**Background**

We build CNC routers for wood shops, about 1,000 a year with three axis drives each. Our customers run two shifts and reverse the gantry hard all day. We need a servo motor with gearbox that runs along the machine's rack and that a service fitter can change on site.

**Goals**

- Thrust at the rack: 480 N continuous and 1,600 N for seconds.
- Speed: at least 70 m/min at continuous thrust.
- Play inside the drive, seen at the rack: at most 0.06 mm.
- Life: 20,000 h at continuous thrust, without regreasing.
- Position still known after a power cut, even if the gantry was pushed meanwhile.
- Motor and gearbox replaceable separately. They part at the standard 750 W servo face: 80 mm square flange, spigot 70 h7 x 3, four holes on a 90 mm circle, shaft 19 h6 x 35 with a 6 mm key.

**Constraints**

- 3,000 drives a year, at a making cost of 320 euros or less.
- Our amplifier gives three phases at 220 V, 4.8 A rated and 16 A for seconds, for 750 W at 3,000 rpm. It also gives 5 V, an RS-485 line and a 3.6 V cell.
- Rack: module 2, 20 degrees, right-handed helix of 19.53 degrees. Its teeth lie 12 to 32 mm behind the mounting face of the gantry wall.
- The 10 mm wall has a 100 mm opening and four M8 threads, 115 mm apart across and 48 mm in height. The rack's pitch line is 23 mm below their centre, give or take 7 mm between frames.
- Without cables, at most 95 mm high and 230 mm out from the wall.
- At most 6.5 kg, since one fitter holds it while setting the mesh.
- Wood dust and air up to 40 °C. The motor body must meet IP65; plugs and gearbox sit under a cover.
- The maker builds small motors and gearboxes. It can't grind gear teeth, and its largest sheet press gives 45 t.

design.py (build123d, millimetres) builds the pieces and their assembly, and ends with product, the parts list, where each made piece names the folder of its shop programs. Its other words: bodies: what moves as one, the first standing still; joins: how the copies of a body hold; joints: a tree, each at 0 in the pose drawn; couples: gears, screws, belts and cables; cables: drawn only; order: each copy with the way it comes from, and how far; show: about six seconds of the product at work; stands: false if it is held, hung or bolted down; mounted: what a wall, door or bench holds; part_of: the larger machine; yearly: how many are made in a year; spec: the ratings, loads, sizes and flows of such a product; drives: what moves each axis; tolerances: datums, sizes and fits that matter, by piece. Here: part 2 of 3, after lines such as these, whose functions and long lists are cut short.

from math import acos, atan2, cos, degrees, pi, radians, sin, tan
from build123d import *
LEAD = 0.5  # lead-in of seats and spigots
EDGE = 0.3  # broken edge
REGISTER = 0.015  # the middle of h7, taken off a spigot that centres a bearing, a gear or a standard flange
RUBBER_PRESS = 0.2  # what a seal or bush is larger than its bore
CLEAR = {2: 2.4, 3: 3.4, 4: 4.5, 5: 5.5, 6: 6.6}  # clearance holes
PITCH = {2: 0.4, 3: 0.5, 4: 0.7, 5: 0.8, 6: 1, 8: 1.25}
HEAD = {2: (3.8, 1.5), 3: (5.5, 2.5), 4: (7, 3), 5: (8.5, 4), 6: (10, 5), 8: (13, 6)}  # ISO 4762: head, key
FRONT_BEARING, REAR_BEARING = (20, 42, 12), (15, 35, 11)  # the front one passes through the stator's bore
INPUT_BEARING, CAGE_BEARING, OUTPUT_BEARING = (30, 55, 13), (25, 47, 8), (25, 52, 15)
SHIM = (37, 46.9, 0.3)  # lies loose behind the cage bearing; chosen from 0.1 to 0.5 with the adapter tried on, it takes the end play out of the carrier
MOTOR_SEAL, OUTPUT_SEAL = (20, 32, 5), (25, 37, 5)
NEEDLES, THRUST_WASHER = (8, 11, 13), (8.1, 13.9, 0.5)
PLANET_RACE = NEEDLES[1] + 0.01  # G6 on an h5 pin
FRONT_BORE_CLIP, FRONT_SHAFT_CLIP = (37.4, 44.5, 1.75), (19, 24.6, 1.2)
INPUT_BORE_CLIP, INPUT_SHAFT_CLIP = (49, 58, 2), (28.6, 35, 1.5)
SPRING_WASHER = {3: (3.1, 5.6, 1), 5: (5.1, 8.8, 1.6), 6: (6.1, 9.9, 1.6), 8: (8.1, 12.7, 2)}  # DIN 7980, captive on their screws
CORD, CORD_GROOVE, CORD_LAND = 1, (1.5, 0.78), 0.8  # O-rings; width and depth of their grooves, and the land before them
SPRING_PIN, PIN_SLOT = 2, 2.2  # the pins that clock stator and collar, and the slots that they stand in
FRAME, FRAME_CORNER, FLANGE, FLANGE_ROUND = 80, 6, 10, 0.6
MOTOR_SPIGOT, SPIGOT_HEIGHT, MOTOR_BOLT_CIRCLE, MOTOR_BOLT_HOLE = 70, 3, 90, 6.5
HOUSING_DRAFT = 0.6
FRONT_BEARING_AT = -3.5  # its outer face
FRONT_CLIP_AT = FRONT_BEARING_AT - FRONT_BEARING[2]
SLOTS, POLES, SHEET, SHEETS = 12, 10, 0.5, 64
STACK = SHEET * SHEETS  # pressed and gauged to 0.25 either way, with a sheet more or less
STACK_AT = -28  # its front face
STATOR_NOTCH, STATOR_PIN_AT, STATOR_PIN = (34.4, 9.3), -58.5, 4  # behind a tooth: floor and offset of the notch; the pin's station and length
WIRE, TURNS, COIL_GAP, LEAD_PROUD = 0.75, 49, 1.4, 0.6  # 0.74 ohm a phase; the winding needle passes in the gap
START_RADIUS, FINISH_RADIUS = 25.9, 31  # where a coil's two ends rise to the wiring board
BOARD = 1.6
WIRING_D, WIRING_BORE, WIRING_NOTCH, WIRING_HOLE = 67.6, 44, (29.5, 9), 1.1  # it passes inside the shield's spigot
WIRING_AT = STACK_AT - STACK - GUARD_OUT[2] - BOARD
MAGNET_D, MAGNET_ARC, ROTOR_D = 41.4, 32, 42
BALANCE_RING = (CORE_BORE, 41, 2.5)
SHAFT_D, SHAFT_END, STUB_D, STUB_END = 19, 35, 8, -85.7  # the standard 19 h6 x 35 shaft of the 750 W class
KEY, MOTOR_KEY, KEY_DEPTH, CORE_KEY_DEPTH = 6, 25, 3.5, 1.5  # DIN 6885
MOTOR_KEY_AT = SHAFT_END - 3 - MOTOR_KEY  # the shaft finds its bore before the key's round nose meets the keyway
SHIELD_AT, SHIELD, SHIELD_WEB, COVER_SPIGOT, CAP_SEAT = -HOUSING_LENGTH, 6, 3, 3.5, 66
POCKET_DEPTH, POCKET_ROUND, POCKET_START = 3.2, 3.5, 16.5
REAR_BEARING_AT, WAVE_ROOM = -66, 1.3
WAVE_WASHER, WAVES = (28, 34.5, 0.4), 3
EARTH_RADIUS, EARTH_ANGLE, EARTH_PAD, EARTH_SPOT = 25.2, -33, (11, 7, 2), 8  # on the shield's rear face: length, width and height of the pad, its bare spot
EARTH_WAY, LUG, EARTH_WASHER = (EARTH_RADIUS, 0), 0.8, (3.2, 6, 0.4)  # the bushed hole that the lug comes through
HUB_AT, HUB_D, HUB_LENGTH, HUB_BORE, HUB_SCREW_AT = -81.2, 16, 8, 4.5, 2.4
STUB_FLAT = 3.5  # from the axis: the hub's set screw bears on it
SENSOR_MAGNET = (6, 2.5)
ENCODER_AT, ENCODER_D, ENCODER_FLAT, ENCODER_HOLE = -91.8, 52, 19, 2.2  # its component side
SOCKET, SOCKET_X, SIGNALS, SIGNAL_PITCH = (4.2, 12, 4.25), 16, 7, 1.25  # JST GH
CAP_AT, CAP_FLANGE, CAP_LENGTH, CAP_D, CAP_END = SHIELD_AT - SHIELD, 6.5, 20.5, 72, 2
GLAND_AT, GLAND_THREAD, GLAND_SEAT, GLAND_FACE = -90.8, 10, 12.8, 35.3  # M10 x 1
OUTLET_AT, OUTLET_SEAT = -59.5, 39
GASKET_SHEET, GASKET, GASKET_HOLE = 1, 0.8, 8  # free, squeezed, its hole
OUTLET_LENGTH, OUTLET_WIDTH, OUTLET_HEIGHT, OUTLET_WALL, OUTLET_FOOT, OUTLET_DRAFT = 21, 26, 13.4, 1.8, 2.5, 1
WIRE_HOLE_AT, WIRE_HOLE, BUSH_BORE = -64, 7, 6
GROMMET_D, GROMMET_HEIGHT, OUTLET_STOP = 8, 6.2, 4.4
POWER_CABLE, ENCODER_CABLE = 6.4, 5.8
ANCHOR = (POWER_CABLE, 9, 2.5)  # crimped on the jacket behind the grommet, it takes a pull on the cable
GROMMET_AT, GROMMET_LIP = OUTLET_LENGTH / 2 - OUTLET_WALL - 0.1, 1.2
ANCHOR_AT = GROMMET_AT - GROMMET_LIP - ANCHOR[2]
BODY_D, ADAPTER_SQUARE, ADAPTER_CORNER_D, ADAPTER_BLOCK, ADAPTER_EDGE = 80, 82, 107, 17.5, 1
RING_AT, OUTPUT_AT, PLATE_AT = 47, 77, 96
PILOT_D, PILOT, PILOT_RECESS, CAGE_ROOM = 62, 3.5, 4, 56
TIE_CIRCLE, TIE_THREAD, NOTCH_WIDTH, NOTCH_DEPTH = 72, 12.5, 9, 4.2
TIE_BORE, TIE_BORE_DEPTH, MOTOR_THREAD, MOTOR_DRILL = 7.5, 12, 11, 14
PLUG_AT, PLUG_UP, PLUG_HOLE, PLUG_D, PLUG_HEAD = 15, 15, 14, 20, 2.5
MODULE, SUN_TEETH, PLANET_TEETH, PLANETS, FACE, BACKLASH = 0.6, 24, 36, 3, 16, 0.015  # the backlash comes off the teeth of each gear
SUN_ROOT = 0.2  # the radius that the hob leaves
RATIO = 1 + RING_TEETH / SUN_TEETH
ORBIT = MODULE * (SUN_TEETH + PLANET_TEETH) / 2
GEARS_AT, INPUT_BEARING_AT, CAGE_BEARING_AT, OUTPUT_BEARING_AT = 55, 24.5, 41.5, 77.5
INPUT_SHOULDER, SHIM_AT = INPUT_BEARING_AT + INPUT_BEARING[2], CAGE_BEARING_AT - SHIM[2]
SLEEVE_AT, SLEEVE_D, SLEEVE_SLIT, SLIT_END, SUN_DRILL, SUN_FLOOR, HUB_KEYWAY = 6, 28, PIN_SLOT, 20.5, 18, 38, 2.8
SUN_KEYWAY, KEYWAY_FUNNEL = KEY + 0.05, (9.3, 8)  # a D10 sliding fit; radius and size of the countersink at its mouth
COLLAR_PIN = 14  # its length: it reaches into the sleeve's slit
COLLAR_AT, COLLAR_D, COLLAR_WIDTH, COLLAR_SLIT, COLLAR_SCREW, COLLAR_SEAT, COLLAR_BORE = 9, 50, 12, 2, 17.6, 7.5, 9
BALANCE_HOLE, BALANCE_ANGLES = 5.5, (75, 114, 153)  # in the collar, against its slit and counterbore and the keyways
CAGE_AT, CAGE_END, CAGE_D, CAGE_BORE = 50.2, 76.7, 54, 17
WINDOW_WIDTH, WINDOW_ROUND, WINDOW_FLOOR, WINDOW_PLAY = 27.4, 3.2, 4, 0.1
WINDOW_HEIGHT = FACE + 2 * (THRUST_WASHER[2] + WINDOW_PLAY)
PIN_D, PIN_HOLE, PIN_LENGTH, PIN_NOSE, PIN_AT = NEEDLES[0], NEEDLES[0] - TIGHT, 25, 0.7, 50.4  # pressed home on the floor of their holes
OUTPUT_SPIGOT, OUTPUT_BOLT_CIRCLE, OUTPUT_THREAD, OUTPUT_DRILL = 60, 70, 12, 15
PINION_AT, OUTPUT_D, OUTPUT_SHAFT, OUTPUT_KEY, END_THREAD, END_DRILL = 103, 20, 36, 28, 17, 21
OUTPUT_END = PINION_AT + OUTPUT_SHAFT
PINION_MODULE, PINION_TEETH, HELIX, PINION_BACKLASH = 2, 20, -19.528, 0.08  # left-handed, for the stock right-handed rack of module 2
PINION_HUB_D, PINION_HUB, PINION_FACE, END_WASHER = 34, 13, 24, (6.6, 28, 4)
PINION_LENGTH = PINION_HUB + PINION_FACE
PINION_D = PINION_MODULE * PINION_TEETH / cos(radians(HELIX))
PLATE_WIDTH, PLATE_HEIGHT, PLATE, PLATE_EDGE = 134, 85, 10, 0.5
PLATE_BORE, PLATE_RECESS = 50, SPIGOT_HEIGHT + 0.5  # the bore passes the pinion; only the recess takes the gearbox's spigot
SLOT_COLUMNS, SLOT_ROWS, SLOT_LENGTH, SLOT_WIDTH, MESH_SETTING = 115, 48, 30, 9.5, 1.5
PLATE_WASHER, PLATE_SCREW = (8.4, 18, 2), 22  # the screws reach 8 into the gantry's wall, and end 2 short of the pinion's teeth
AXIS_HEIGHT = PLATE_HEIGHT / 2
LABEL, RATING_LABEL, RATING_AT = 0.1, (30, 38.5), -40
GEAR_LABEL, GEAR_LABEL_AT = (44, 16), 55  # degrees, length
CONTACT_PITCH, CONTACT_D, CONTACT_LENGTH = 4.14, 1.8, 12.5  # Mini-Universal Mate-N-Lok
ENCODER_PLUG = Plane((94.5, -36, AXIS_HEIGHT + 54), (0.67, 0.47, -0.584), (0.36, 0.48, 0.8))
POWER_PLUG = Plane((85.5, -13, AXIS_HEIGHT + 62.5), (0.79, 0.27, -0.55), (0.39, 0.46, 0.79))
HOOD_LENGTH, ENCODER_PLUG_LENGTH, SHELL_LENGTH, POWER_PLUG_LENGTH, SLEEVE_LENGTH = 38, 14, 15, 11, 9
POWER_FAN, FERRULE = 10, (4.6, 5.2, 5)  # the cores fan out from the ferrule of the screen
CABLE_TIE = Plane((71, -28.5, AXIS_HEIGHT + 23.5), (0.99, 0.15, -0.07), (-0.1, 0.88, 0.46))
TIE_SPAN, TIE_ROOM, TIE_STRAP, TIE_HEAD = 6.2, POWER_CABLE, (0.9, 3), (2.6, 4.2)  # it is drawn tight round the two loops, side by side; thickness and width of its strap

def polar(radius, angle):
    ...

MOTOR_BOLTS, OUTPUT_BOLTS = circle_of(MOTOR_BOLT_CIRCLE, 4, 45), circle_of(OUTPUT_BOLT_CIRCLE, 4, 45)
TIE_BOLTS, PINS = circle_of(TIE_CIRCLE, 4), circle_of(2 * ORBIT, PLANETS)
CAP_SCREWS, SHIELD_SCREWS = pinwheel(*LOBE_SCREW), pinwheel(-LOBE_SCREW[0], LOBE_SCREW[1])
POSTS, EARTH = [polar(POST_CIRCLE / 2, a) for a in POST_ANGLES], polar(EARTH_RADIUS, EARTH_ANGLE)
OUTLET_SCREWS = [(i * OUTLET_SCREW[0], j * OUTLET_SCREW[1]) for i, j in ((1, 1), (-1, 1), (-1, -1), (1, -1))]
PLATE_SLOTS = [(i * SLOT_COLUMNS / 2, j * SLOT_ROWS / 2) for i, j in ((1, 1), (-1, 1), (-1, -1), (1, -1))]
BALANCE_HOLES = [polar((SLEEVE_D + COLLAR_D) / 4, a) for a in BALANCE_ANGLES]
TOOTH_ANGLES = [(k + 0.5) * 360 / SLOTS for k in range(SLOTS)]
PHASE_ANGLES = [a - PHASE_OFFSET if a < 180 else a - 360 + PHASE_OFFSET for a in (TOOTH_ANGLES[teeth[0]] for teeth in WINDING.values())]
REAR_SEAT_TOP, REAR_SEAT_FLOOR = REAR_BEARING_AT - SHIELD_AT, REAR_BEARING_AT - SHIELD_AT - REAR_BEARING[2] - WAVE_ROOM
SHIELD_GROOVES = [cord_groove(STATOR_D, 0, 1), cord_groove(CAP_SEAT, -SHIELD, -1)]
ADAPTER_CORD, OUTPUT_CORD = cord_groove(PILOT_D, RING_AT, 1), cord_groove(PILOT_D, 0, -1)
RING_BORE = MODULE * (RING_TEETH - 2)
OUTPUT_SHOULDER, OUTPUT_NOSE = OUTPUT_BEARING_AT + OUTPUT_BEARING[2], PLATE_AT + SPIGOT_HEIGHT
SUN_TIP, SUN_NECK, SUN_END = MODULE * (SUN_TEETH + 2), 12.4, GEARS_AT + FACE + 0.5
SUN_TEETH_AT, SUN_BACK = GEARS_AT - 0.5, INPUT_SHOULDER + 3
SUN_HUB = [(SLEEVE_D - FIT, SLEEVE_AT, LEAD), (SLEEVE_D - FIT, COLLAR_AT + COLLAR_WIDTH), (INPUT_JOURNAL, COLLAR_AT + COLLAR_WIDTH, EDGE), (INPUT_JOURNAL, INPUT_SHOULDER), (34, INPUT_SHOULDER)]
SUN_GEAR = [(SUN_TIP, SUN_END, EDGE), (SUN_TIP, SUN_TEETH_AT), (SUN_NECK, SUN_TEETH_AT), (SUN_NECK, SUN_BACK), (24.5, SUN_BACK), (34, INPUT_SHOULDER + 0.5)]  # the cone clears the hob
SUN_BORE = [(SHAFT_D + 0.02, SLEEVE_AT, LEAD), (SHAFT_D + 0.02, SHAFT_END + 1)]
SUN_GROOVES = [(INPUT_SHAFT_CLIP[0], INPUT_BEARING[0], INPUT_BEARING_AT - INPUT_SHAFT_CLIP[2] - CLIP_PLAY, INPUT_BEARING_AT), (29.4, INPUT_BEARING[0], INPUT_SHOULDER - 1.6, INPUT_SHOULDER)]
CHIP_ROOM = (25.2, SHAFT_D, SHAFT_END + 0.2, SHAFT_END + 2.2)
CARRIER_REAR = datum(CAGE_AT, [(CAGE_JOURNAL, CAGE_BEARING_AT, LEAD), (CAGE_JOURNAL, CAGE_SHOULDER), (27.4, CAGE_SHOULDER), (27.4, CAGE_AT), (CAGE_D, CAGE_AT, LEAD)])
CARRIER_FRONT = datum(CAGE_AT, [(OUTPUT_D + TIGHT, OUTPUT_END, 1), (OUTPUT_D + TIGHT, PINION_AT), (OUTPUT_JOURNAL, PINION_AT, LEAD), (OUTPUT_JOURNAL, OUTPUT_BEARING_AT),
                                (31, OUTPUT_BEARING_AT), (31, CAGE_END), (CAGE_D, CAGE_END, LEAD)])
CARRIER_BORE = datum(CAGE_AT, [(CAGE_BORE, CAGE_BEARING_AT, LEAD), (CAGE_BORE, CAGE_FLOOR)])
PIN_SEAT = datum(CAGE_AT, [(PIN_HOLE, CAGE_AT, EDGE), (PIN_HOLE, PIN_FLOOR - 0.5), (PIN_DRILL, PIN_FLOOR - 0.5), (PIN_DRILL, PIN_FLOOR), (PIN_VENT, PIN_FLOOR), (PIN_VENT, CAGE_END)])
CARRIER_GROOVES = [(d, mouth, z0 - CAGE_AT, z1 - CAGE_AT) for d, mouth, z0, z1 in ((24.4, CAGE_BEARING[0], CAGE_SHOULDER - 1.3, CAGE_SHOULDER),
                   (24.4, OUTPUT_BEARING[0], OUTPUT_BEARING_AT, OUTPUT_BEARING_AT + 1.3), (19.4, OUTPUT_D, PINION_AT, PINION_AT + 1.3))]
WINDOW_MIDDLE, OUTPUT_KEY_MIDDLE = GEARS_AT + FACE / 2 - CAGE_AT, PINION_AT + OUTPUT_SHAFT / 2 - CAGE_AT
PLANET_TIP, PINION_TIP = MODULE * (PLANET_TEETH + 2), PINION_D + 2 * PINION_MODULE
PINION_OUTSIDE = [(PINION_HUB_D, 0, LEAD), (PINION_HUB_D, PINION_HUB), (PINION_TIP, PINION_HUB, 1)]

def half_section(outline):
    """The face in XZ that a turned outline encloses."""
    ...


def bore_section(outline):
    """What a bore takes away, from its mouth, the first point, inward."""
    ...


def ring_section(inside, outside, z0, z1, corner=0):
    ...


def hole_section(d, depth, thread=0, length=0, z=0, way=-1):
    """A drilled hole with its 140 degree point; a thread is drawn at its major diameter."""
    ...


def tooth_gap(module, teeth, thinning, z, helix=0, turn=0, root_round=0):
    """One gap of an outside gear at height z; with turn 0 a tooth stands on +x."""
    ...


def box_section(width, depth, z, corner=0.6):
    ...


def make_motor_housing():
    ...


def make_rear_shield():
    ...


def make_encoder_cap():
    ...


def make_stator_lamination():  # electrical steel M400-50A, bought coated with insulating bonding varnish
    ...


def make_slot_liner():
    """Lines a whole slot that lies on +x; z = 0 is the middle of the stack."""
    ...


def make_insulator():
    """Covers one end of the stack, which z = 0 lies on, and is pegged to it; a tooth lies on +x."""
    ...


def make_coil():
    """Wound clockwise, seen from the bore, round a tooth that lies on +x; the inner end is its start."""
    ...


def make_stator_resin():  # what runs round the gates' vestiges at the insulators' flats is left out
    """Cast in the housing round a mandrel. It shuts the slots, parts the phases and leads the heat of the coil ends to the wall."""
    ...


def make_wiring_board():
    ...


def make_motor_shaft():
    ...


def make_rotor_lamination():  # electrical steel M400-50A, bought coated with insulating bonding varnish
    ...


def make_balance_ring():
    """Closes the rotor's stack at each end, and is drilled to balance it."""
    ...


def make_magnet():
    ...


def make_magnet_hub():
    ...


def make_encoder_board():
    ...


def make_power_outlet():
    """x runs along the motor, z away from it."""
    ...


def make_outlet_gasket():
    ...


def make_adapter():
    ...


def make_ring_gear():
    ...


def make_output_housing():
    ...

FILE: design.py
def make_sun_shaft():
    with BuildPart() as sun:
        revolve(half_section([(0, SLEEVE_AT), *SUN_HUB, *SUN_GEAR[::-1], (0, SUN_END)]), Axis.Z)
        revolve(bore_section(SUN_BORE), Axis.Z, mode=Mode.SUBTRACT)
        Hole(SUN_DRILL / 2, SUN_FLOOR)
        revolve(ring_section(SUN_DRILL - 1, CHIP_ROOM[0], *CHIP_ROOM[2:]), Axis.Z, mode=Mode.SUBTRACT)
        for floor, mouth, z0, z1 in SUN_GROOVES:
            revolve(ring_section(floor, mouth + 0.1, z0, z1), Axis.Z, mode=Mode.SUBTRACT)
        with BuildSketch():
            Rectangle(SHAFT_D / 2 + HUB_KEYWAY, SUN_KEYWAY, align=(Align.MIN, Align.CENTER))
        extrude(amount=CHIP_ROOM[2] + 1, mode=Mode.SUBTRACT)
        with Locations((KEYWAY_FUNNEL[0], 0, SLEEVE_AT)):
            Cone(KEYWAY_FUNNEL[1] / 2, 0, KEYWAY_FUNNEL[1] / 2, align=(Align.CENTER, Align.CENTER, Align.MIN), mode=Mode.SUBTRACT)
        with BuildSketch():
            Rectangle(SLEEVE_SLIT, 2 * SLEEVE_D)
        extrude(amount=SLIT_END, mode=Mode.SUBTRACT)
        gap = extrude(tooth_gap(MODULE, SUN_TEETH, BACKLASH, SUN_TEETH_AT - 1, root_round=SUN_ROOT), FACE + 3, (0, 0, 1), mode=Mode.PRIVATE)
        with PolarLocations(0, SUN_TEETH):
            add(gap, mode=Mode.SUBTRACT)
    return sun.part


def make_clamp_collar():
    with BuildPart() as collar:
        revolve(ring_section(SLEEVE_D, COLLAR_D, 0, COLLAR_WIDTH, LEAD), Axis.Z)
        for start, d, way in ((COLLAR_SEAT, COLLAR_BORE, 1), (0, CLEAR[5], 1), (0, 5, -1)):
            with BuildSketch(Plane.YZ.offset(start)):
                with Locations((-COLLAR_SCREW, COLLAR_WIDTH / 2)):
                    Circle(d / 2)
            extrude(amount=way * COLLAR_D, mode=Mode.SUBTRACT)
        Box(COLLAR_SLIT, COLLAR_D, COLLAR_WIDTH, align=(Align.CENTER, Align.MAX, Align.MIN), mode=Mode.SUBTRACT)
        with BuildSketch(Plane.XZ):
            with Locations((0, COLLAR_WIDTH / 2)):
                Circle(SPRING_PIN / 2)
        extrude(amount=-COLLAR_D, mode=Mode.SUBTRACT)
        with Locations(*BALANCE_HOLES):
            Hole(BALANCE_HOLE / 2)
    return collar.part


def make_planet():
    with BuildPart() as planet:
        revolve(ring_section(PLANET_RACE, PLANET_TIP, 0, FACE, EDGE), Axis.Z)
        gap = extrude(tooth_gap(MODULE, PLANET_TEETH, BACKLASH, -1), FACE + 2, (0, 0, 1), mode=Mode.PRIVATE)
        with PolarLocations(0, PLANET_TEETH):
            add(gap, mode=Mode.SUBTRACT)
    return planet.part


def make_carrier():
    end = OUTPUT_END - CAGE_AT
    with BuildPart() as carrier:
        revolve(half_section([(0, CAGE_BEARING_AT - CAGE_AT), *CARRIER_REAR, *CARRIER_FRONT[::-1], (0, end)]), Axis.Z)
        revolve(bore_section(CARRIER_BORE), Axis.Z, mode=Mode.SUBTRACT)
        revolve(hole_section(6 - PITCH[6], END_DRILL, 6, END_THREAD, end), Axis.Z, mode=Mode.SUBTRACT)
        for floor, mouth, z0, z1 in CARRIER_GROOVES:
            revolve(ring_section(floor, mouth + 0.1, z0, z1), Axis.Z, mode=Mode.SUBTRACT)
        with BuildSketch(Plane.YZ.offset(WINDOW_FLOOR), mode=Mode.PRIVATE) as opening:
            with Locations((0, WINDOW_MIDDLE)):
                RectangleRounded(WINDOW_WIDTH, WINDOW_HEIGHT, WINDOW_ROUND)
        window = extrude(opening.sketch, CAGE_D / 2, mode=Mode.PRIVATE)
        with PolarLocations(0, PLANETS):
            add(window, mode=Mode.SUBTRACT)
        pin_seat = revolve(bore_section(PIN_SEAT), Axis.Z, mode=Mode.PRIVATE)
        with Locations(*PINS):
            add(pin_seat, mode=Mode.SUBTRACT)
        with BuildSketch(Plane.YZ.offset(OUTPUT_D / 2 - KEY_DEPTH)):
            with Locations((0, OUTPUT_KEY_MIDDLE)):
                SlotOverall(OUTPUT_KEY, KEY, rotation=90)
        extrude(amount=KEY, mode=Mode.SUBTRACT)
    return carrier.part


def make_pinion():
    twist = degrees((PINION_FACE + 2) * tan(radians(HELIX)) / (PINION_D / 2))
    start = tooth_gap(PINION_MODULE, PINION_TEETH, PINION_BACKLASH, PINION_HUB - 1, HELIX, -twist / 2)
    gap = Solid.extrude_linear_with_rotation(start.face(), (0, 0, PINION_HUB - 1), (0, 0, PINION_FACE + 2), twist)
    with BuildPart() as pinion:
        revolve(half_section([(OUTPUT_D, 0, LEAD), *PINION_OUTSIDE, (PINION_TIP, PINION_LENGTH, 1), (OUTPUT_D, PINION_LENGTH, LEAD)]), Axis.Z)
        with PolarLocations(0, PINION_TEETH):
            add(gap, mode=Mode.SUBTRACT)
        Box(OUTPUT_D / 2 + HUB_KEYWAY, KEY, PINION_LENGTH, align=(Align.MIN, Align.CENTER, Align.MIN), mode=Mode.SUBTRACT)
    return pinion.part

def make_end_washer():
    with BuildPart() as washer:
        revolve(half_section([(END_WASHER[0], 0), (END_WASHER[1], 0), (END_WASHER[1], END_WASHER[2], 1), (END_WASHER[0], END_WASHER[2])]), Axis.Z)
    return washer.part


def make_mounting_plate():
    with BuildPart() as plate:
        Box(PLATE_WIDTH, PLATE_HEIGHT, PLATE, align=(Align.CENTER, Align.CENTER, Align.MIN))
        Hole(PLATE_BORE / 2)
        Hole(OUTPUT_SPIGOT / 2, PLATE_RECESS)
        chamfer(plate.faces().sort_by(Axis.Z)[0].edges(), PLATE_EDGE)
        with Locations(*OUTPUT_BOLTS):
            Hole(CLEAR[6] / 2)
        with BuildSketch():
            with Locations(*PLATE_SLOTS):
                SlotOverall(SLOT_LENGTH, SLOT_WIDTH, rotation=90)
        extrude(amount=PLATE, mode=Mode.SUBTRACT)
    return plate.part


# Bought parts

def make_screw(d, length):
    """ISO 4762: the head stands on z = 0, the shank points to -z."""
    head, key = HEAD[d]
    with BuildPart() as screw:
        revolve(half_section([(0, -length), (d, -length, min(0.12 * d, 0.6)), (d, 0), (head, 0), (head, d, d / 10), (0, d)]), Axis.Z)
        with BuildSketch(Plane.XY.offset(d)):
            RegularPolygon(key / 2, 6, major_radius=False)
        extrude(amount=-0.55 * d, mode=Mode.SUBTRACT)
    return screw.part


def make_earth_screw():
    """ISO 7380 M3 x 6."""
    with BuildPart() as screw:
        with BuildSketch(Plane.XZ):
            with BuildLine():
                Polyline((1.2, 1.65), (0, 1.65), (0, -6), (1.15, -6), (1.5, -5.65), (1.5, 0), (2.85, 0), (2.85, 0.25))
                ThreePointArc((2.85, 0.25), (2.15, 1.1), (1.2, 1.65))
            make_face()
        revolve(axis=Axis.Z)
        with BuildSketch(Plane.XY.offset(1.65)):
            RegularPolygon(1, 6, major_radius=False)
        extrude(amount=-1.05, mode=Mode.SUBTRACT)
    return screw.part


def make_set_screw(d, length):
    with BuildPart() as screw:
        revolve(half_section([(0, -length), (d, -length, 0.12 * d), (d, 0), (0, 0)]), Axis.Z)
        with BuildSketch():
            RegularPolygon(d / 4, 6, major_radius=False)
        extrude(amount=-d / 2, mode=Mode.SUBTRACT)
    return screw.part


def make_ring(inside, outside, width, corner=0):
    with BuildPart() as ring:
        revolve(ring_section(inside, outside, 0, width, corner), Axis.Z)
    return ring.part


def make_inner_ring(bore, outside, width):
    section = (outside - bore) / 2
    with BuildPart() as ring:
        revolve(half_section([(bore, 0, EDGE), (bore + 0.64 * section, 0), (bore + 0.64 * section, width), (bore, width, EDGE)]), Axis.Z)
        with Locations((0, 0, width / 2)):
            Torus((bore + outside) / 4, 0.28 * section + 0.01, mode=Mode.SUBTRACT)
    return ring.part


def make_outer_ring(bore, outside, width):
    """With the row of balls and the two seals, which lie below its faces."""
    section = (outside - bore) / 2
    lip, land = bore + 0.64 * section + 0.1, bore + 1.4 * section
    with BuildPart() as ring:
        revolve(half_section([(lip, 0.3), (land, 0.3), (land, 0), (outside, 0, EDGE), (outside, width, EDGE), (land, width), (land, width - 0.3), (lip, width - 0.3)]), Axis.Z)
        with Locations((0, 0, width / 2)):
            Torus((bore + outside) / 4, 0.28 * section - 0.01)
    return ring.part


def make_needle_cage():
    bore, outside, width = NEEDLES
    with BuildPart() as cage:
        revolve(ring_section(bore + 0.8, outside - 0.8, 0, width), Axis.Z)
        with Locations((0, 0, width / 2)), PolarLocations((PIN_D + PLANET_RACE) / 4, 12):
            Cylinder((outside - bore) / 4, width - 3)
    return cage.part


def make_lip_seal(bore, outside, width):
    """The lip points to -z, toward the grease or water that it holds back."""
    outside += RUBBER_PRESS
    with BuildPart() as seal:
        revolve(half_section([(outside, 0, LEAD), (outside, width, EDGE), (bore + 1, width), (bore + 1.4, 2.6), (bore - 0.4, 1.4), (bore + 1.4, 0.5), (bore + 3.6, 0.5),
                              (bore + 3.6, width - 1.5), (outside - 3, width - 1.5), (outside - 3, 0)]), Axis.Z)
    return seal.part


def make_circlip(inside, outside, width, in_bore):
    lug = inside / 2 + 0.4 if in_bore else outside / 2 - 0.2
    with BuildPart() as clip:
        with BuildSketch():
            Circle(outside / 2)
            Circle(inside / 2, mode=Mode.SUBTRACT)
            eyes = [polar(lug, side * (16 if in_bore else 13)) for side in (-1, 1)]
            Polygon((0, 0), polar(outside, -12 if in_bore else -5), polar(outside, 12 if in_bore else 5), align=None, mode=Mode.SUBTRACT)
            with Locations(*eyes):
                Circle(1.6 if not in_bore else 2)
                Circle(0.9, mode=Mode.SUBTRACT)
        extrude(amount=width)
    return clip.part


def make_o_ring(bore):
    with BuildPart() as ring:
        Torus((bore + CORD) / 2, CORD / 2)
    return ring.part


def make_wave_washer():
    """Free, it stands 2.4 high and presses with 60 N; it is drawn only 0.2 higher than its room"""
    inside, outside, thickness = WAVE_WASHER
    rise, steps = (WAVE_ROOM + 0.2 - thickness) / 2, 4 * WAVES
    with BuildPart() as washer:
        for start in (0, 180):
            angles = [start + k * 180 / steps for k in range(steps + 1)]
            loft([Rot(0, 0, a) * Pos(0, 0, rise * (1 - cos(radians(WAVES * a))) - 0.1) * ring_section(inside, outside, 0, thickness) for a in angles])
    return washer.part


def make_key(length):
    """DIN 6885 A, lying along z from 0, its underside at x = 0."""
    with BuildPart() as key:
        with BuildSketch(Plane.YZ):
            with Locations((0, length / 2)):
                SlotOverall(length, KEY, rotation=90)
        extrude(amount=KEY)
    return key.part


def make_spring_pin(length):
    """ISO 8752, a little larger than its drilled hole."""
    with BuildPart() as pin:
        revolve(half_section([(1.2, 0), (SPRING_PIN + 0.04, 0, 0.25), (SPRING_PIN + 0.04, length, 0.25), (1.2, length)]), Axis.Z)
        Box(SPRING_PIN, 0.2, length, align=(Align.MIN, Align.CENTER, Align.MIN), mode=Mode.SUBTRACT)
    return pin.part


def make_pin(d, length, corner=0.4):
    with BuildPart() as pin:
        revolve(half_section([(0, 0), (d, 0, corner), (d, length, corner), (0, length)]), Axis.Z)
    return pin.part


def make_earth_lug():
    with BuildPart() as lug:
        with BuildSketch():
            Circle(3)
            Rectangle(3, 9, align=(Align.CENTER, Align.MAX))
            Circle(1.6, mode=Mode.SUBTRACT)
        extrude(amount=LUG)
        with BuildSketch(Plane.XZ.offset(4.5)):
            with Locations((0, 1.6)):
                Circle(1.55)
                Circle(0.8, mode=Mode.SUBTRACT)
        extrude(amount=4.5)
    return lug.part


def make_gland():
    with BuildPart() as gland:
        revolve(half_section([(ENCODER_CABLE, -5), (GLAND_THREAD, -5, LEAD), (GLAND_THREAD, 0), (12.4, 0), (12.4, 4.6), (13.4, 4.6, EDGE), (13.4, 11, EDGE), (12.4, 11), (12.2, 15.4, -0.5), (ENCODER_CABLE, 15.4)]), Axis.Z)
        with Locations((0, -4.3, 15.4), (0, 4.3, 15.4)):  # for a pin spanner
            Hole(0.8, 1.5)
        with BuildSketch(Plane.XY.offset(4.6)):
            with PolarLocations(6.75, 36):
                Rectangle(0.6, 0.45)
        extrude(amount=6.4, mode=Mode.SUBTRACT)
    return gland.part


def make_board_socket():
    """Its mouth faces +x; the groove in it is the keyway."""
    with BuildPart() as socket:
        Box(*SOCKET, align=(Align.CENTER, Align.CENTER, Align.MIN))
        add(make_lead_plug(), mode=Mode.SUBTRACT)
    return socket.part


def make_lead_plug():
    with BuildPart() as plug:
        with BuildSketch(Plane.YZ.offset(1 - SOCKET[0] / 2)):
            with Locations((0, 1.8)):
                Rectangle(SOCKET[1] - 2, 2.4)
            with Locations((0, 3.2)):
                Rectangle(4, 0.8)
        extrude(amount=5.7)
    return plug.part


def make_grommet():
    """Seals the power cable in the outlet's wall, squeezed by a sixth; z = 0 is the wall's inner face."""
    neck = GROMMET_D + 0.3
    with BuildPart() as grommet:
        revolve(half_section([(POWER_CABLE, -GROMMET_LIP), (9, -GROMMET_LIP), (9.6, 0), (neck, 0), (neck, OUTLET_WALL), (9.8, OUTLET_WALL), (9.8, 3), (8, 7), (POWER_CABLE, 7)]), Axis.Z)
    return grommet.part


def make_lead_bush():
    """Lines a hole for leads; on the housing its collar lies inside the gasket."""
    with BuildPart() as bush:
        revolve(half_section([(BUSH_BORE, -2), (WIRE_HOLE + RUBBER_PRESS, -2, 0.2), (WIRE_HOLE + RUBBER_PRESS, 0), (GASKET_HOLE - 0.2, 0), (GASKET_HOLE - 0.2, GASKET - 0.1), (BUSH_BORE, GASKET - 0.1, -EDGE)]), Axis.Z)
    return bush.part


def make_access_plug():
    with BuildPart() as plug:
        revolve(half_section([(0, PLUG_HEAD), (PLUG_D, PLUG_HEAD, -0.6), (PLUG_D, 0), (PLUG_HOLE + 0.6, 0), (PLUG_HOLE + 0.6, -10, LEAD), (10, -10), (10, 0), (0, 0)]), Axis.Z)
    return plug.part


def make_rating_label():
    with BuildPart() as label:
        extrude(box_section(*RATING_LABEL, 0, 2.5), LABEL)
    return label.part


def make_warning_label():
    with BuildPart() as label:
        with BuildSketch() as outline:
            Polygon((-7, -20.5), (17, 0), (-7, 20.5), align=None)
            fillet(outline.vertices().group_by(Axis.X)[0], 2)
            with Locations((8, 0)):
                Circle(9.2)
        extrude(amount=LABEL)
    return label.part


def make_gearbox_label():
    with BuildPart() as label:
        revolve(ring_section(BODY_D, BODY_D + 2 * LABEL, 0, GEAR_LABEL[1]), Axis.Z, GEAR_LABEL[0])
    return label.part


def contacts(rows):
    return [((i - (rows - 1) / 2) * CONTACT_PITCH, (j - (rows - 1) / 2) * CONTACT_PITCH) for j in range(rows) for i in range(rows)]


def make_encoder_hood():
    with BuildPart() as hood:
        loft([box_section(16.5, depth, z) for depth, z in ((12.5, 0), (12.5, 11.5), (20, 21), (20, 27))], ruled=True)
        extrude(box_section(16.5, 16, 27), HOOD_LENGTH - 27)
        with BuildSketch(Plane.YZ):  # latch
            Polygon((-7.5, 29), (-11.5, 29), (-11, 41.5), (-9.6, 44), (-8.2, 41.5), (-9.4, 41), (-9.4, 33), (-7.5, 33), align=None)
        extrude(amount=2.2, both=True)
        with Locations((0, -11.5, 29)):  # the groove down the latch
            Box(0.8, 1.6, 11, align=(Align.CENTER, Align.CENTER, Align.MIN), mode=Mode.SUBTRACT)
        with Locations((0, -10, 25.8)):  # the slit under its root
            Box(9, 1.2, 0.4, mode=Mode.SUBTRACT)
        extrude(box_section(13.5, 13, 17), HOOD_LENGTH - 17, mode=Mode.SUBTRACT)
        Hole(ENCODER_CABLE / 2)
        with BuildSketch(Plane.XZ.offset(6.25)):  # the two screws of the cable clamp
            with Locations((-5, 7), (5, 7)):
                Circle(2.5)
                Circle(1.8, mode=Mode.SUBTRACT)
                RegularPolygon(0.9, 6)
        extrude(amount=-1, mode=Mode.SUBTRACT)
        with BuildSketch(Plane.YZ.offset(7.6)):  # the seam of the two half shells
            with Locations((0, 18.5)):
                Rectangle(0.5, 13)
        mirror(extrude(amount=1, mode=Mode.SUBTRACT), Plane.YZ, mode=Mode.SUBTRACT)
        with BuildSketch(Plane.XZ.offset(6)):  # window
            with Locations((0, 15)):
                SlotOverall(3.6, 1.4, rotation=90)
        extrude(amount=4, mode=Mode.SUBTRACT)
    return hood.part


def make_plug_body(rows, width, depth, length, tail):
    """The clear body with a way for each contact; its tail sits in the shell."""
    with BuildPart() as body:
        extrude(box_section(width, depth, 0), length)
        extrude(box_section(*tail, 0), -4)
        extrude(box_section(*tail, length), 5)
        with Locations(*contacts(rows)):
            Hole(CONTACT_D / 2)
        between = [(k - rows / 2) * CONTACT_PITCH for k in range(1, rows)]
        with BuildSketch():  # flutes between the ways
            with Locations(*[p for k in between for side in (-1, 1) for p in ((k, side * depth / 2), (side * width / 2, k))]):
                Circle(0.5)
        extrude(amount=length, mode=Mode.SUBTRACT)
    return body.part


def make_shell(width, depth, length, room, rib):
    with BuildPart() as shell:
        extrude(box_section(width, depth, 0), length)
        with Locations((0, -depth / 2, length / 2)):
            Box(rib, 2.4, length)
        extrude(box_section(*room, 0), length, mode=Mode.SUBTRACT)
    return shell.part


def make_cable_tie():
    thickness, width = TIE_STRAP
    with BuildPart() as tie:
        with BuildSketch():
            SlotCenterToCenter(TIE_SPAN, TIE_ROOM + 2 * thickness)
            with Locations((-(TIE_SPAN + TIE_ROOM) / 2 - thickness, 0)):
                Rectangle(*TIE_HEAD)
            SlotCenterToCenter(TIE_SPAN, TIE_ROOM, mode=Mode.SUBTRACT)
        extrude(amount=width / 2, both=True)
    return tie.part


# Places

SHAFT_LINE = Pos(0, 0, AXIS_HEIGHT) * Rot(-90, 0, 0)
BACKWARD, SIDEWAYS = Rot(180, 0, 0), Rot(0, 90, 0)
OUTLET = SHAFT_LINE * Plane((OUTLET_SEAT + GASKET, 0, OUTLET_AT), (0, 0, 1), (1, 0, 0)).location


def at(station, x=0, y=0, turn=0):
    return SHAFT_LINE * Pos(x, y, station) * Rot(0, 0, turn)


LUG_PLACE = at(CAP_AT - EARTH_PAD[2] - EARTH_WASHER[2], *EARTH, EARTH_ANGLE) * BACKWARD


def point(place, x=0, y=0, z=0):
    return [round(v, 2) for v in (place * Pos(x, y, z)).position]


if __name__ == "__main__":
    stator_lamination, rotor_lamination, insulator, coil = make_stator_lamination(), make_rotor_lamination(), make_insulator(), make_coil()
    magnet, planet, needle_cage, planet_pin = make_magnet(), make_planet(), make_needle_cage(), make_pin(PIN_D, PIN_LENGTH, PIN_NOSE)
    thrust_washer, plate_washer, contact = make_ring(*THRUST_WASHER), make_ring(*PLATE_WASHER), make_pin(CONTACT_D, CONTACT_LENGTH)
    balance_ring, cap_washer, motor_washer = make_balance_ring(), make_ring(*SPRING_WASHER[3]), make_ring(*SPRING_WASHER[5])
    slot_liner, lead_bush, plate_lock_washer = make_slot_liner(), make_lead_bush(), make_ring(*SPRING_WASHER[8])
    stack_rear, slots = STACK_AT - STACK, [(x, y - MESH_SETTING) for x, y in PLATE_SLOTS]
    assembly = Compound(children=[
        at(0) * make_motor_housing(),  # Motor housing-1
        at(SHIELD_AT) * make_rear_shield(),  # Rear shield-1
        at(CAP_AT) * make_encoder_cap(),  # Encoder cap-1
        *[at(stack_rear + k * SHEET) * stator_lamination for k in range(SHEETS)],  # Stator lamination
        at(STACK_AT, turn=TOOTH_ANGLES[0]) * insulator,  # Insulator-1
        at(stack_rear, turn=-TOOTH_ANGLES[0]) * BACKWARD * insulator,  # Insulator-2
        *[at(STACK_AT - STACK / 2, turn=k * 360 / SLOTS) * slot_liner for k in range(SLOTS)],  # Slot liner
        *[at(STACK_AT - STACK / 2, turn=a) * coil for a in TOOTH_ANGLES],  # Coil
        at(0) * make_stator_resin(),  # Stator resin-1
        at(STATOR_PIN_AT, OUTLET_SEAT - 0.2 - STATOR_PIN, STATOR_NOTCH[1]) * SIDEWAYS * make_spring_pin(STATOR_PIN),  # Stator pin-1
        at(WIRING_AT) * make_wiring_board(),  # Wiring board-1
        at(0) * make_motor_shaft(),  # Motor shaft-1
        *[at(STACK_AT - (k + 1) * SHEET) * rotor_lamination for k in range(SHEETS)],  # Rotor lamination
        *[at(stack_rear, turn=k * 360 / POLES - MAGNET_ARC / 2) * magnet for k in range(POLES)],  # Magnet
        *[at(z) * balance_ring for z in (STACK_AT, stack_rear - BALANCE_RING[2])],  # Balance ring
        at(stack_rear) * make_ring(MAGNET_D, ROTOR_D, STACK),  # Rotor band-1
        at(FRONT_CLIP_AT) * make_inner_ring(*FRONT_BEARING),  # Front bearing inner ring-1
        at(FRONT_CLIP_AT) * make_outer_ring(*FRONT_BEARING),  # Front bearing outer ring-1
        at(FRONT_CLIP_AT - FRONT_BORE_CLIP[2]) * make_circlip(*FRONT_BORE_CLIP, True),  # Front bore circlip-1
        at(FRONT_BEARING_AT) * make_circlip(*FRONT_SHAFT_CLIP, False),  # Front shaft circlip-1
        at(SPIGOT_HEIGHT) * BACKWARD * make_lip_seal(*MOTOR_SEAL),  # Motor shaft seal-1
        at(MOTOR_KEY_AT, SHAFT_D / 2 - KEY_DEPTH) * make_key(MOTOR_KEY),  # Motor key-1
        at(REAR_BEARING_AT - REAR_BEARING[2]) * make_inner_ring(*REAR_BEARING),  # Rear bearing inner ring-1
        at(REAR_BEARING_AT - REAR_BEARING[2]) * make_outer_ring(*REAR_BEARING),  # Rear bearing outer ring-1
        at(SHIELD_AT + REAR_SEAT_FLOOR) * make_wave_washer(),  # Wave washer-1
        at(SHIELD_AT + sum(SHIELD_GROOVES[0][2:]) / 2) * make_o_ring(SHIELD_GROOVES[0][0]),  # Housing O-ring-1
        at(SHIELD_AT + sum(SHIELD_GROOVES[1][2:]) / 2) * make_o_ring(SHIELD_GROOVES[1][0]),  # Cap O-ring-1
        LUG_PLACE * make_earth_lug(),  # Earth lug-1
        LUG_PLACE * Pos(0, 0, -EARTH_WASHER[2]) * make_ring(*EARTH_WASHER),  # Earth washer-1
        LUG_PLACE * Pos(0, 0, LUG) * make_earth_screw(),  # Earth screw-1
        *[at(CAP_AT + POCKET_DEPTH, *p) * BACKWARD * make_screw(3, 10) for p in SHIELD_SCREWS],  # Shield screw
        at(HUB_AT) * make_magnet_hub(),  # Magnet hub-1
        at(HUB_AT - HUB_SCREW_AT, STUB_FLAT + 4) * SIDEWAYS * make_set_screw(3, 4),  # Hub set screw-1
        at(HUB_AT - HUB_LENGTH) * make_pin(*SENSOR_MAGNET, EDGE),  # Encoder magnet-1
        at(ENCODER_AT - BOARD) * make_encoder_board(),  # Encoder board-1
        at(ENCODER_AT, SOCKET_X) * make_board_socket(),  # Board socket-1
        at(ENCODER_AT, SOCKET_X) * make_lead_plug(),  # Encoder lead plug-1
        *[at(ENCODER_AT - BOARD, *p) * BACKWARD * make_screw(2, 6) for p in POSTS],  # Encoder screw
        *[at(CAP_AT - CAP_FLANGE, *p) * BACKWARD * cap_washer for p in CAP_SCREWS],  # Cap washer
        *[at(CAP_AT - CAP_FLANGE - SPRING_WASHER[3][2], *p) * BACKWARD * make_screw(3, 20) for p in CAP_SCREWS],  # Cap screw
        at(GLAND_AT, GLAND_FACE) * SIDEWAYS * make_gland(),  # Encoder gland-1
        at(WIRE_HOLE_AT, OUTLET_SEAT) * SIDEWAYS * lead_bush,  # Lead bush-1
        at(CAP_AT, *EARTH_WAY) * BACKWARD * lead_bush,  # Lead bush-2
        OUTLET * Pos(0, 0, -GASKET) * make_outlet_gasket(),  # Outlet gasket-1
        OUTLET * make_power_outlet(),  # Power outlet-1
        OUTLET * Pos(GROMMET_AT, 0, GROMMET_HEIGHT) * SIDEWAYS * make_grommet(),  # Cable grommet-1
        OUTLET * Pos(ANCHOR_AT, 0, GROMMET_HEIGHT) * SIDEWAYS * make_ring(*ANCHOR),  # Cable anchor-1
        *[OUTLET * Pos(*p, OUTLET_FOOT) * make_screw(2, 6) for p in OUTLET_SCREWS],  # Outlet screw
        Pos(0, 0, AXIS_HEIGHT + FRAME / 2) * Rot(HOUSING_DRAFT, 0, 0) * Pos(0, RATING_AT) * make_rating_label(),  # Rating label-1
        at(CAP_AT - CAP_LENGTH - LABEL) * make_warning_label(),  # Warning label-1
        *[at(-FLANGE, *p) * BACKWARD * motor_washer for p in MOTOR_BOLTS],  # Motor washer
        *[at(-FLANGE - SPRING_WASHER[5][2], *p) * BACKWARD * make_screw(5, 20) for p in MOTOR_BOLTS],  # Motor screw
        at(0) * make_adapter(),  # Adapter-1
        at(PLUG_AT, ADAPTER_SQUARE / 2, -PLUG_UP) * SIDEWAYS * make_access_plug(),  # Access plug-1
        *[at(TIE_BORE_DEPTH, *p) * BACKWARD * make_screw(4, 45) for p in TIE_BOLTS],  # Adapter screw
        at(0) * make_sun_shaft(),  # Sun shaft-1
        at(COLLAR_AT) * make_clamp_collar(),  # Clamp collar-1
        at(COLLAR_AT + COLLAR_WIDTH / 2, COLLAR_SEAT, -COLLAR_SCREW) * SIDEWAYS * make_screw(5, 20),  # Collar screw-1
        at(COLLAR_AT + COLLAR_WIDTH / 2, 0, COLLAR_D / 2) * Rot(90, 0, 0) * make_spring_pin(COLLAR_PIN),  # Collar pin-1
        at(INPUT_BEARING_AT) * make_inner_ring(*INPUT_BEARING),  # Input bearing inner ring-1
        at(INPUT_BEARING_AT) * make_outer_ring(*INPUT_BEARING),  # Input bearing outer ring-1
        at(INPUT_BEARING_AT - INPUT_BORE_CLIP[2]) * make_circlip(*INPUT_BORE_CLIP, True),  # Input bore circlip-1
        at(INPUT_BEARING_AT - INPUT_SHAFT_CLIP[2]) * make_circlip(*INPUT_SHAFT_CLIP, False),  # Input shaft circlip-1
        at(RING_AT) * make_ring_gear(),  # Ring gear-1
        *[at(z + sum(groove[2:]) / 2) * make_o_ring(groove[0]) for z, groove in ((0, ADAPTER_CORD), (OUTPUT_AT, OUTPUT_CORD))],  # Gearbox O-ring
        at(RING_AT + PILOT_RECESS) * make_ring(CAGE_D + 0.6, RING_BORE, GEARS_AT - RING_AT - PILOT_RECESS - 0.5),  # Gear grease-1
        at(GEAR_LABEL_AT, turn=-GEAR_LABEL[0] / 2) * make_gearbox_label(),  # Gearbox label-1
        at(CAGE_AT) * make_carrier(),  # Carrier-1
        *[at(GEARS_AT, *p, 180 / PLANET_TEETH) * planet for p in PINS],  # Planet
        *[at(GEARS_AT + (FACE - NEEDLES[2]) / 2, *p) * needle_cage for p in PINS],  # Needle cage
        *[at(z, *p) * thrust_washer for p in PINS for z in (GEARS_AT + (FACE - WINDOW_HEIGHT) / 2, GEARS_AT + (FACE + WINDOW_HEIGHT) / 2 - THRUST_WASHER[2])],  # Thrust washer
        *[at(PIN_AT, *p) * planet_pin for p in PINS],  # Planet pin
        at(CAGE_BEARING_AT) * make_inner_ring(*CAGE_BEARING),  # Cage bearing inner ring-1
        at(CAGE_BEARING_AT) * make_outer_ring(*CAGE_BEARING),  # Cage bearing outer ring-1
        at(SHIM_AT) * make_ring(*SHIM),  # Output shim-1
        at(OUTPUT_BEARING_AT) * make_inner_ring(*OUTPUT_BEARING),  # Output bearing inner ring-1
        at(OUTPUT_BEARING_AT) * make_outer_ring(*OUTPUT_BEARING),  # Output bearing outer ring-1
        at(OUTPUT_AT) * make_output_housing(),  # Output housing-1
        at(OUTPUT_NOSE - OUTPUT_SEAL[2]) * make_lip_seal(*OUTPUT_SEAL),  # Output seal-1
        *[at(PLATE_AT - NOTCH_DEPTH, *p) * make_screw(4, 25) for p in TIE_BOLTS],  # Housing screw
        at(PLATE_AT) * make_mounting_plate(),  # Mounting plate-1
        *[at(PLATE_AT + PLATE, *p) * make_screw(6, 20) for p in OUTPUT_BOLTS],  # Gearbox screw
        *[at(PLATE_AT - PLATE_WASHER[2], *p) * plate_washer for p in slots],  # Plate washer
        *[at(PLATE_AT - PLATE_WASHER[2], *p) * BACKWARD * plate_lock_washer for p in slots],  # Plate lock washer
        *[at(PLATE_AT - PLATE_WASHER[2] - SPRING_WASHER[8][2], *p) * BACKWARD * make_screw(8, PLATE_SCREW) for p in slots],  # Plate screw
        at(CAGE_AT + OUTPUT_KEY_MIDDLE - OUTPUT_KEY / 2, OUTPUT_D / 2 - KEY_DEPTH) * make_key(OUTPUT_KEY),  # Output key-1
        at(PINION_AT) * make_pinion(),  # Pinion-1
        at(PINION_AT + PINION_LENGTH) * make_end_washer(),  # End washer-1
        at(PINION_AT + PINION_LENGTH + END_WASHER[2]) * make_ring(*SPRING_WASHER[6]),  # Pinion lock washer-1
        at(PINION_AT + PINION_LENGTH + END_WASHER[2] + SPRING_WASHER[6][2]) * make_screw(6, 20),  # Pinion screw-1
        ENCODER_PLUG.location * Pos(0, 0, -SLEEVE_LENGTH) * make_ring(ENCODER_CABLE, ENCODER_CABLE + 1.2, SLEEVE_LENGTH),  # Cable sleeve-1
        ENCODER_PLUG.location * make_encoder_hood(),  # Encoder plug hood-1
        ENCODER_PLUG.location * Pos(0, 0, HOOD_LENGTH) * make_plug_body(3, 16, 15, ENCODER_PLUG_LENGTH, (13.5, 13)),  # Encoder plug body-1
        *[ENCODER_PLUG.location * Pos(*p, HOOD_LENGTH - 4) * contact for p in contacts(3)],  # Encoder contact
        ENCODER_PLUG.location * Pos(0, 0, HOOD_LENGTH + ENCODER_PLUG_LENGTH) * make_shell(18, 19, 12, (13.5, 13), 5),  # Encoder harness socket-1
        POWER_PLUG.location * Pos(0, 0, -POWER_FAN - FERRULE[2]) * make_ring(*FERRULE),  # Cable ferrule-1
        POWER_PLUG.location * make_shell(12, 12, SHELL_LENGTH, (9, 9), 3),  # Power plug shell-1
        POWER_PLUG.location * Pos(0, 0, SHELL_LENGTH) * make_plug_body(2, 11, 11, POWER_PLUG_LENGTH, (9, 9)),  # Power plug body-1
        *[POWER_PLUG.location * Pos(*p, SHELL_LENGTH - 4) * contact for p in contacts(2)],  # Power contact
        POWER_PLUG.location * Pos(0, 0, SHELL_LENGTH + POWER_PLUG_LENGTH) * make_shell(11.5, 11.5, 10, (9, 9), 3),  # Power harness socket-1
        CABLE_TIE.location * make_cable_tie(),  # Cable tie-1
    ])


# Rails, both from the servo amplifier in the router's cabinet, which also holds the fuses, the overload trip and the stop circuit:
#   220 V three-phase, 4.8 A rated, 16 A for seconds: power plug 1 to 3, cores U, V, W of 0.75 mm2, wiring board, twelve coils in star.
#   Earth: power plug 4, green and yellow core, through the rear shield to a ring lug under its own screw, on a serrated washer and a bare spot.
#   5 V, 0.1 A, with the RS-485 pair and the shield: encoder plug 1 to 5, encoder cable, socket on the encoder board.
#   3.6 V from the cell outside, which feeds only the turn counter: encoder plug 6 and 7. Ways 8 and 9 are spare.
# There is no brake and no fan. The router's harness ends at its two sockets, without its cables


def high(*points):
    """Cable points given by their height above the shaft line."""
    return [["frame", [x, y, AXIS_HEIGHT + z]] for x, y, z in points]


def on(place, *points):
    return [["frame", point(place, *p)] for p in points]


def core(d, colour, *through):
    return {"d": d, "finish": f"{colour} plastic", "through": [p for part in through for p in part]}


POWER_COLOURS = ("black", "#2f8fd0", "#c0281e", "green and yellow")
SIGNAL_COLOURS = ("grey", "#c0281e", "black", "#2f8fd0", "#d8d020", "#7a4a20", "white")
JACKET_START, JACKET_END, HOOD_JACKET, GLAND_JACKET = ANCHOR_AT, -POWER_FAN - FERRULE[2], 15, GLAND_FACE - 5.5

# The pigtails lie still. Their loops have a radius of about three diameters, and the encoder cable's bend at its gland two and a half.
POWER_WAY = [*on(OUTLET, (JACKET_START, 0, GROMMET_HEIGHT), (OUTLET_LENGTH / 2 + 5.5, 0, GROMMET_HEIGHT)),
             *high((48.5, -31.5, -2), (54, -21, -4), (58.5, -10, -2), (61, 1, 2), (60.5, 10.5, 8), (58.5, 16, 17.5), (58, 16, 28.5), (59.5, 11, 37.5), (63.5, 2.5, 43), (68, -7, 43),
                   (71, -15.5, 38), (72, -21.5, 30.5)), *on(CABLE_TIE.location, (TIE_SPAN / 2, 0, 0)),
             *high((77.5, -37, 18), (80, -46, 10.5), (83.5, -50, -0.5), (85.5, -47, -12.5), (84.5, -37.5, -21), (80, -24.5, -22.5), (75, -14, -15.5), (73, -9.5, -3), (75, -11.5, 10),
                   (78.5, -18.5, 20), (78.5, -23.5, 31), (77.5, -23, 42)), *on(POWER_PLUG.location, (0, 0, JACKET_END))]
ENCODER_WAY = [*on(at(GLAND_AT), (GLAND_JACKET, 0, 0), (GLAND_FACE + 5, 0, 0), (GLAND_FACE + 15.4, 0, 0)),
               *high((60, -88, 2), (65.5, -81.5, 6.5), (67, -71, 10), (67, -59.5, 9.5), (66.5, -48.5, 5.5), (65.5, -37.5, 1.5), (65.5, -26, -0.5), (65, -14, -2.5), (66, -1.5, -2.5),
                     (66.5, 9.5, 3), (66, 15, 14), (66, 12.5, 26), (67, 4.5, 33.5), (67.5, -5, 35.5), (66.5, -14, 33), (66, -20, 28.5)), *on(CABLE_TIE.location, (-TIE_SPAN / 2, 0, 0)),
               *high((72.5, -38, 23.5), (78.5, -44, 27.5), (84, -46, 34), (88.5, -44, 41.5)), *on(ENCODER_PLUG.location, (0, 0, -SLEEVE_LENGTH), (0, 0, 0), (0, 0, HOOD_JACKET))]


def through_wall(across, along):
    """A core's way from the notch of the wiring board, through the housing, into the power cable's jacket."""
    return on(OUTLET, (WIRE_HOLE_AT - OUTLET_AT + along - 1.5, across, -5.6 - 0.7 * along), (WIRE_HOLE_AT - OUTLET_AT + along, across, -2), (WIRE_HOLE_AT - OUTLET_AT + along, across, 1.5),
              (0, across, GROMMET_HEIGHT - along - 0.5), (JACKET_START, across, GROMMET_HEIGHT - along))


def through_notch(across, along):
    return on(at(WIRING_AT), (WIRING_NOTCH[0] + 0.5, -across, -2.4 + along), (WIRING_NOTCH[0] + 3.2 - along, -across, 0.5))


def phase_lead(angle, across, along):
    """From its hole, where it is soldered while the housing is open, round the back of the board."""
    pad, lane, level = polar(START_RADIUS, angle), (START_RADIUS + FINISH_RADIUS) / 2, along - 2.4
    return [*on(at(WIRING_AT), (*pad, 0), (*pad, level), *[(*polar(lane, part * angle), level) for part in (0.75, 0.5, 0.25)]), *through_notch(across, along), *through_wall(across, along)]


def to_contact(x, y):
    """A core's way inside the jacket, through the ferrule, to its contact in the power plug."""
    return [*POWER_WAY[1:-1], *on(POWER_PLUG.location, (x / 2, y / 2, JACKET_END), (x / 2, y / 2, -POWER_FAN), (0.8 * x, 0.8 * y, -4), (x, y, 2), (x, y, SHELL_LENGTH - 4))]


CORE_PLACES = ((-1, 1), (-1, -1), (1, 1), (1, -1))
EARTH_LEAD = [*on(LUG_PLACE, (0, -6, 1.6), (0, -10, 1.6)), *on(at(SHIELD_AT), (EARTH_RADIUS, -1.5, -8.5), (EARTH_RADIUS, -0.5, -5), (EARTH_RADIUS + 1.5, -0.5, -2)),
              *through_notch(*CORE_PLACES[3]), *through_wall(*CORE_PLACES[3])]
LEADS = [*[phase_lead(angle, *place) for angle, place in zip(PHASE_ANGLES, CORE_PLACES)], EARTH_LEAD]
CABLES = [
    {"d": POWER_CABLE, "finish": "black rubber", "through": POWER_WAY},
    {"d": ENCODER_CABLE, "finish": "black rubber", "through": ENCODER_WAY},
    *[core(1.5, colour, lead, to_contact(*way)) for colour, lead, way in zip(POWER_COLOURS, LEADS, contacts(2))],
    *[core(0.9, colour, on(at(ENCODER_AT), (SOCKET_X + 4.6, k * SIGNAL_PITCH, 1.8), (SOCKET_X + 8, k * 1.1, 1.6), (GLAND_JACKET, k * 0.6, 1 - (-1) ** k * 0.7)))
      for k, colour in enumerate(SIGNAL_COLOURS, -(SIGNALS // 2))],
    *[core(0.9, colour, on(ENCODER_PLUG.location, (x / 3, y / 3, HOOD_JACKET), (x / 3, y / 3, HOOD_JACKET + 3), (0.8 * x, 0.8 * y, HOOD_JACKET + 12), (x, y, HOOD_LENGTH - 4))) for colour, (x, y) in zip(SIGNAL_COLOURS, contacts(3))],
]


def copies(name, count):
    return [f"{name}-{k + 1}" for k in range(count)]


def made(folder, material, finish):
    return {"folder": folder, "material": material, "finish": finish}


def bought(name, finish="steel", **more):
    return {"bought": name, "finish": finish, **more}


def bearing(place, name):
    return {f"{place} bearing {ring} ring": bought(name) for ring in ("inner", "outer")}


def rings(place):
    return [f"{place} bearing inner ring-1", f"{place} bearing outer ring-1"]


def register(d, z):
    """A spigot held to h7 of its nominal diameter."""
    return {"at": [(d - REGISTER) / 2, 0, z], "size": [-REGISTER, REGISTER]}


def put(names, way=None, travel=40, **more):
    return {"put": [names] if isinstance(names, str) else names, **({"from": way, "travel": travel} if way else {}), **more}


FRONT, REAR, RIGHT, LEFT, UP, DOWN = [0, 1, 0], [0, -1, 0], [1, 0, 0], [-1, 0, 0], [0, 0, 1], [0, 0, -1]
BLACK, SILVER = "#232326 paint", "#b9babf anodised aluminium"
STATOR, ROTOR, COILS, MAGNETS = copies("Stator lamination", SHEETS), copies("Rotor lamination", SHEETS), copies("Coil", SLOTS), copies("Magnet", POLES)
LINERS = copies("Slot liner", SLOTS)
ENCODER_PLUG_NAME, POWER_PLUG_NAME = "9-way Mini Mate-N-Lok plug with hood", "4-way Mini Mate-N-Lok plug 600 V 9.5 A"
OUTWARD = [[x / ORBIT, 0, -y / ORBIT] for x, y in PINS]
ON_LINE = {"type": "hinge", "at": [0, 0, AXIS_HEIGHT], "axis": FRONT}
MOTOR_TORQUE, PEAK_TORQUE, MOTOR_RPM, EFFICIENCY = 2.4, 7.17, 3000, 0.96
OUTPUT_PEAK = int(PEAK_TORQUE * RATIO * EFFICIENCY)
THRUST = 2000 * OUTPUT_PEAK / PINION_D
TOOTH_FORCE = Vector(1, tan(radians(HELIX)), tan(radians(20)) / cos(radians(HELIX)))  # of a rack below, for each newton of thrust

product = {
    "name": "Servo gear drive for a CNC router axis",
    "yearly": 3000,
    "part_of": "CNC router",
    "stands": False,
    "mounted": ["Mounting plate-1", *copies("Plate screw", 4)],
    "pieces": {
        "Motor housing": made("motor_housing", "aluminium A380", BLACK),
        "Rear shield": made("rear_shield", "aluminium A380", BLACK),
        "Encoder cap": made("encoder_cap", "aluminium A380", BLACK),
        "Stator lamination": made("stator_lamination", "electrical steel M400-50A", "steel"),
        "Rotor lamination": made("rotor_lamination", "electrical steel M400-50A", "steel"),
        "Balance ring": made("balance_ring", "aluminium 6061-T6", "aluminium"),
        "Insulator": made("insulator", "PBT-GF30 V0", "black plastic"),
        "Wiring board": made("wiring_board", "FR4", "green plastic"),
        "Motor shaft": made("motor_shaft", "alloy steel 42CrMo4", "steel"),
        "Magnet hub": made("magnet_hub", "brass C360", "brass"),
        "Encoder board": made("encoder_board", "FR4", "green plastic"),
        "Power outlet": made("power_outlet", "PA6-GF30 V0", "black plastic"),
        "Outlet gasket": made("outlet_gasket", "rubber NBR", "black rubber"),
        "Adapter": made("adapter", "aluminium 6061-T6", SILVER),
        "Ring gear": made("ring_gear", "alloy steel 42CrMo4", "#b4b4ba nickel"),
        "Output housing": made("output_housing", "aluminium 6061-T6", SILVER),
        "Sun shaft": made("sun_shaft", "case-hardening steel 16MnCr5", "steel"),
        "Clamp collar": made("clamp_collar", "steel C45", "blackened steel"),
        "Planet": made("planet", "case-hardening steel 16MnCr5", "steel"),
        "Carrier": made("carrier", "alloy steel 42CrMo4", "steel"),
        "Pinion": made("pinion", "case-hardening steel 16MnCr5", "steel"),
        "End washer": made("end_washer", "free-cutting steel 11SMnPb30", "blackened steel"),
        "Mounting plate": made("mounting_plate", "mild steel S235", "blackened steel"),
        "Coil": bought(f"motor winding of enamelled copper wire {WIRE}, class F, {TURNS} turns, 220 V", "copper", material="copper", grams=19),  # the maker winds it from bought wire
        "Slot liner": bought("slot insulation paper NMN 0.25, class F", "#e8e2cc plastic", material="PET", flexible=True),
        "Stator resin": bought("filled epoxy potting resin, 1 W/mK, class F", "#3a3a3c plastic", grams=100),
        # It is worked into the teeth and needles and fills a third of the free room; only the bead behind the planets is drawn
        "Gear grease": bought("synthetic gear grease NLGI 1, 8 g, filled for life", "#c8a24a plastic"),
        "Magnet": bought("neodymium arc magnet N42SH 41.4 x 36 x 32", "nickel", grams=7),
        "Rotor band": bought("glass fibre banding tape with epoxy", "#c9c39a plastic", grams=2),
        "Encoder magnet": bought("diametric neodymium magnet 6 x 2.5", "nickel", grams=0.5),
        **bearing("Front", "ball bearing 6004-2RS C3"), **bearing("Rear", "BEARING 6202"), **bearing("Input", "ball bearing 6006-2RS C3"),
        **bearing("Cage", "ball bearing 16005-2Z"), **bearing("Output", "ball bearing 6205-2RS C3"),
        "Needle cage": bought("needle roller bearing K8x11x13", grams=3),
        "Thrust washer": bought("hardened shim washer DIN 988 8 x 14 x 0.5"),
        "Output shim": bought("shim washer DIN 988 37 x 47 x 0.3"),
        "Planet pin": bought("hardened and ground dowel pin 8 h5 x 25, 100Cr6, 60 HRC"),
        "Stator pin": bought("spring pin ISO 8752 2 x 4", "blackened steel"),
        "Collar pin": bought("spring pin ISO 8752 2 x 14", "blackened steel"),
        "Front bore circlip": bought("circlip DIN 472 42 x 1.75", "blackened steel"),  # the pliers close it to pass the stator's bore
        "Front shaft circlip": bought("circlip DIN 471 20 x 1.2", "blackened steel"),
        "Input bore circlip": bought("circlip DIN 472 55 x 2", "blackened steel"),
        "Input shaft circlip": bought("circlip DIN 471 30 x 1.5", "blackened steel"),
        "Wave washer": bought("wave spring washer for bearing 6202, 28 x 34.5 x 0.4, free height 2.4", flexible=True),
        "Motor shaft seal": bought("shaft seal 20 x 32 x 5", "black rubber", material="rubber NBR"),
        "Output seal": bought("shaft seal 25 x 37 x 5", "black rubber", material="rubber NBR"),
        "Housing O-ring": bought("ORING 72x1", "black rubber", material="rubber NBR"),
        "Cap O-ring": bought("ORING 64x1", "black rubber", material="rubber NBR"),
        "Gearbox O-ring": bought("ORING 60x1", "black rubber", material="rubber NBR"),
        "Motor key": bought("parallel key DIN 6885 A 6 x 6 x 25"),
        "Output key": bought("parallel key DIN 6885 A 6 x 6 x 28"),
        "Earth lug": bought("earth ring terminal M3 for 0.75 mm2", "tin", material="copper"),
        "Earth washer": bought("serrated lock washer DIN 6798 A3.2", "zinc steel"),
        "Earth screw": bought("ISO7380 M3x6", "zinc steel"),
        "Hub set screw": bought("ISO4026 M3x4", "blackened steel"),
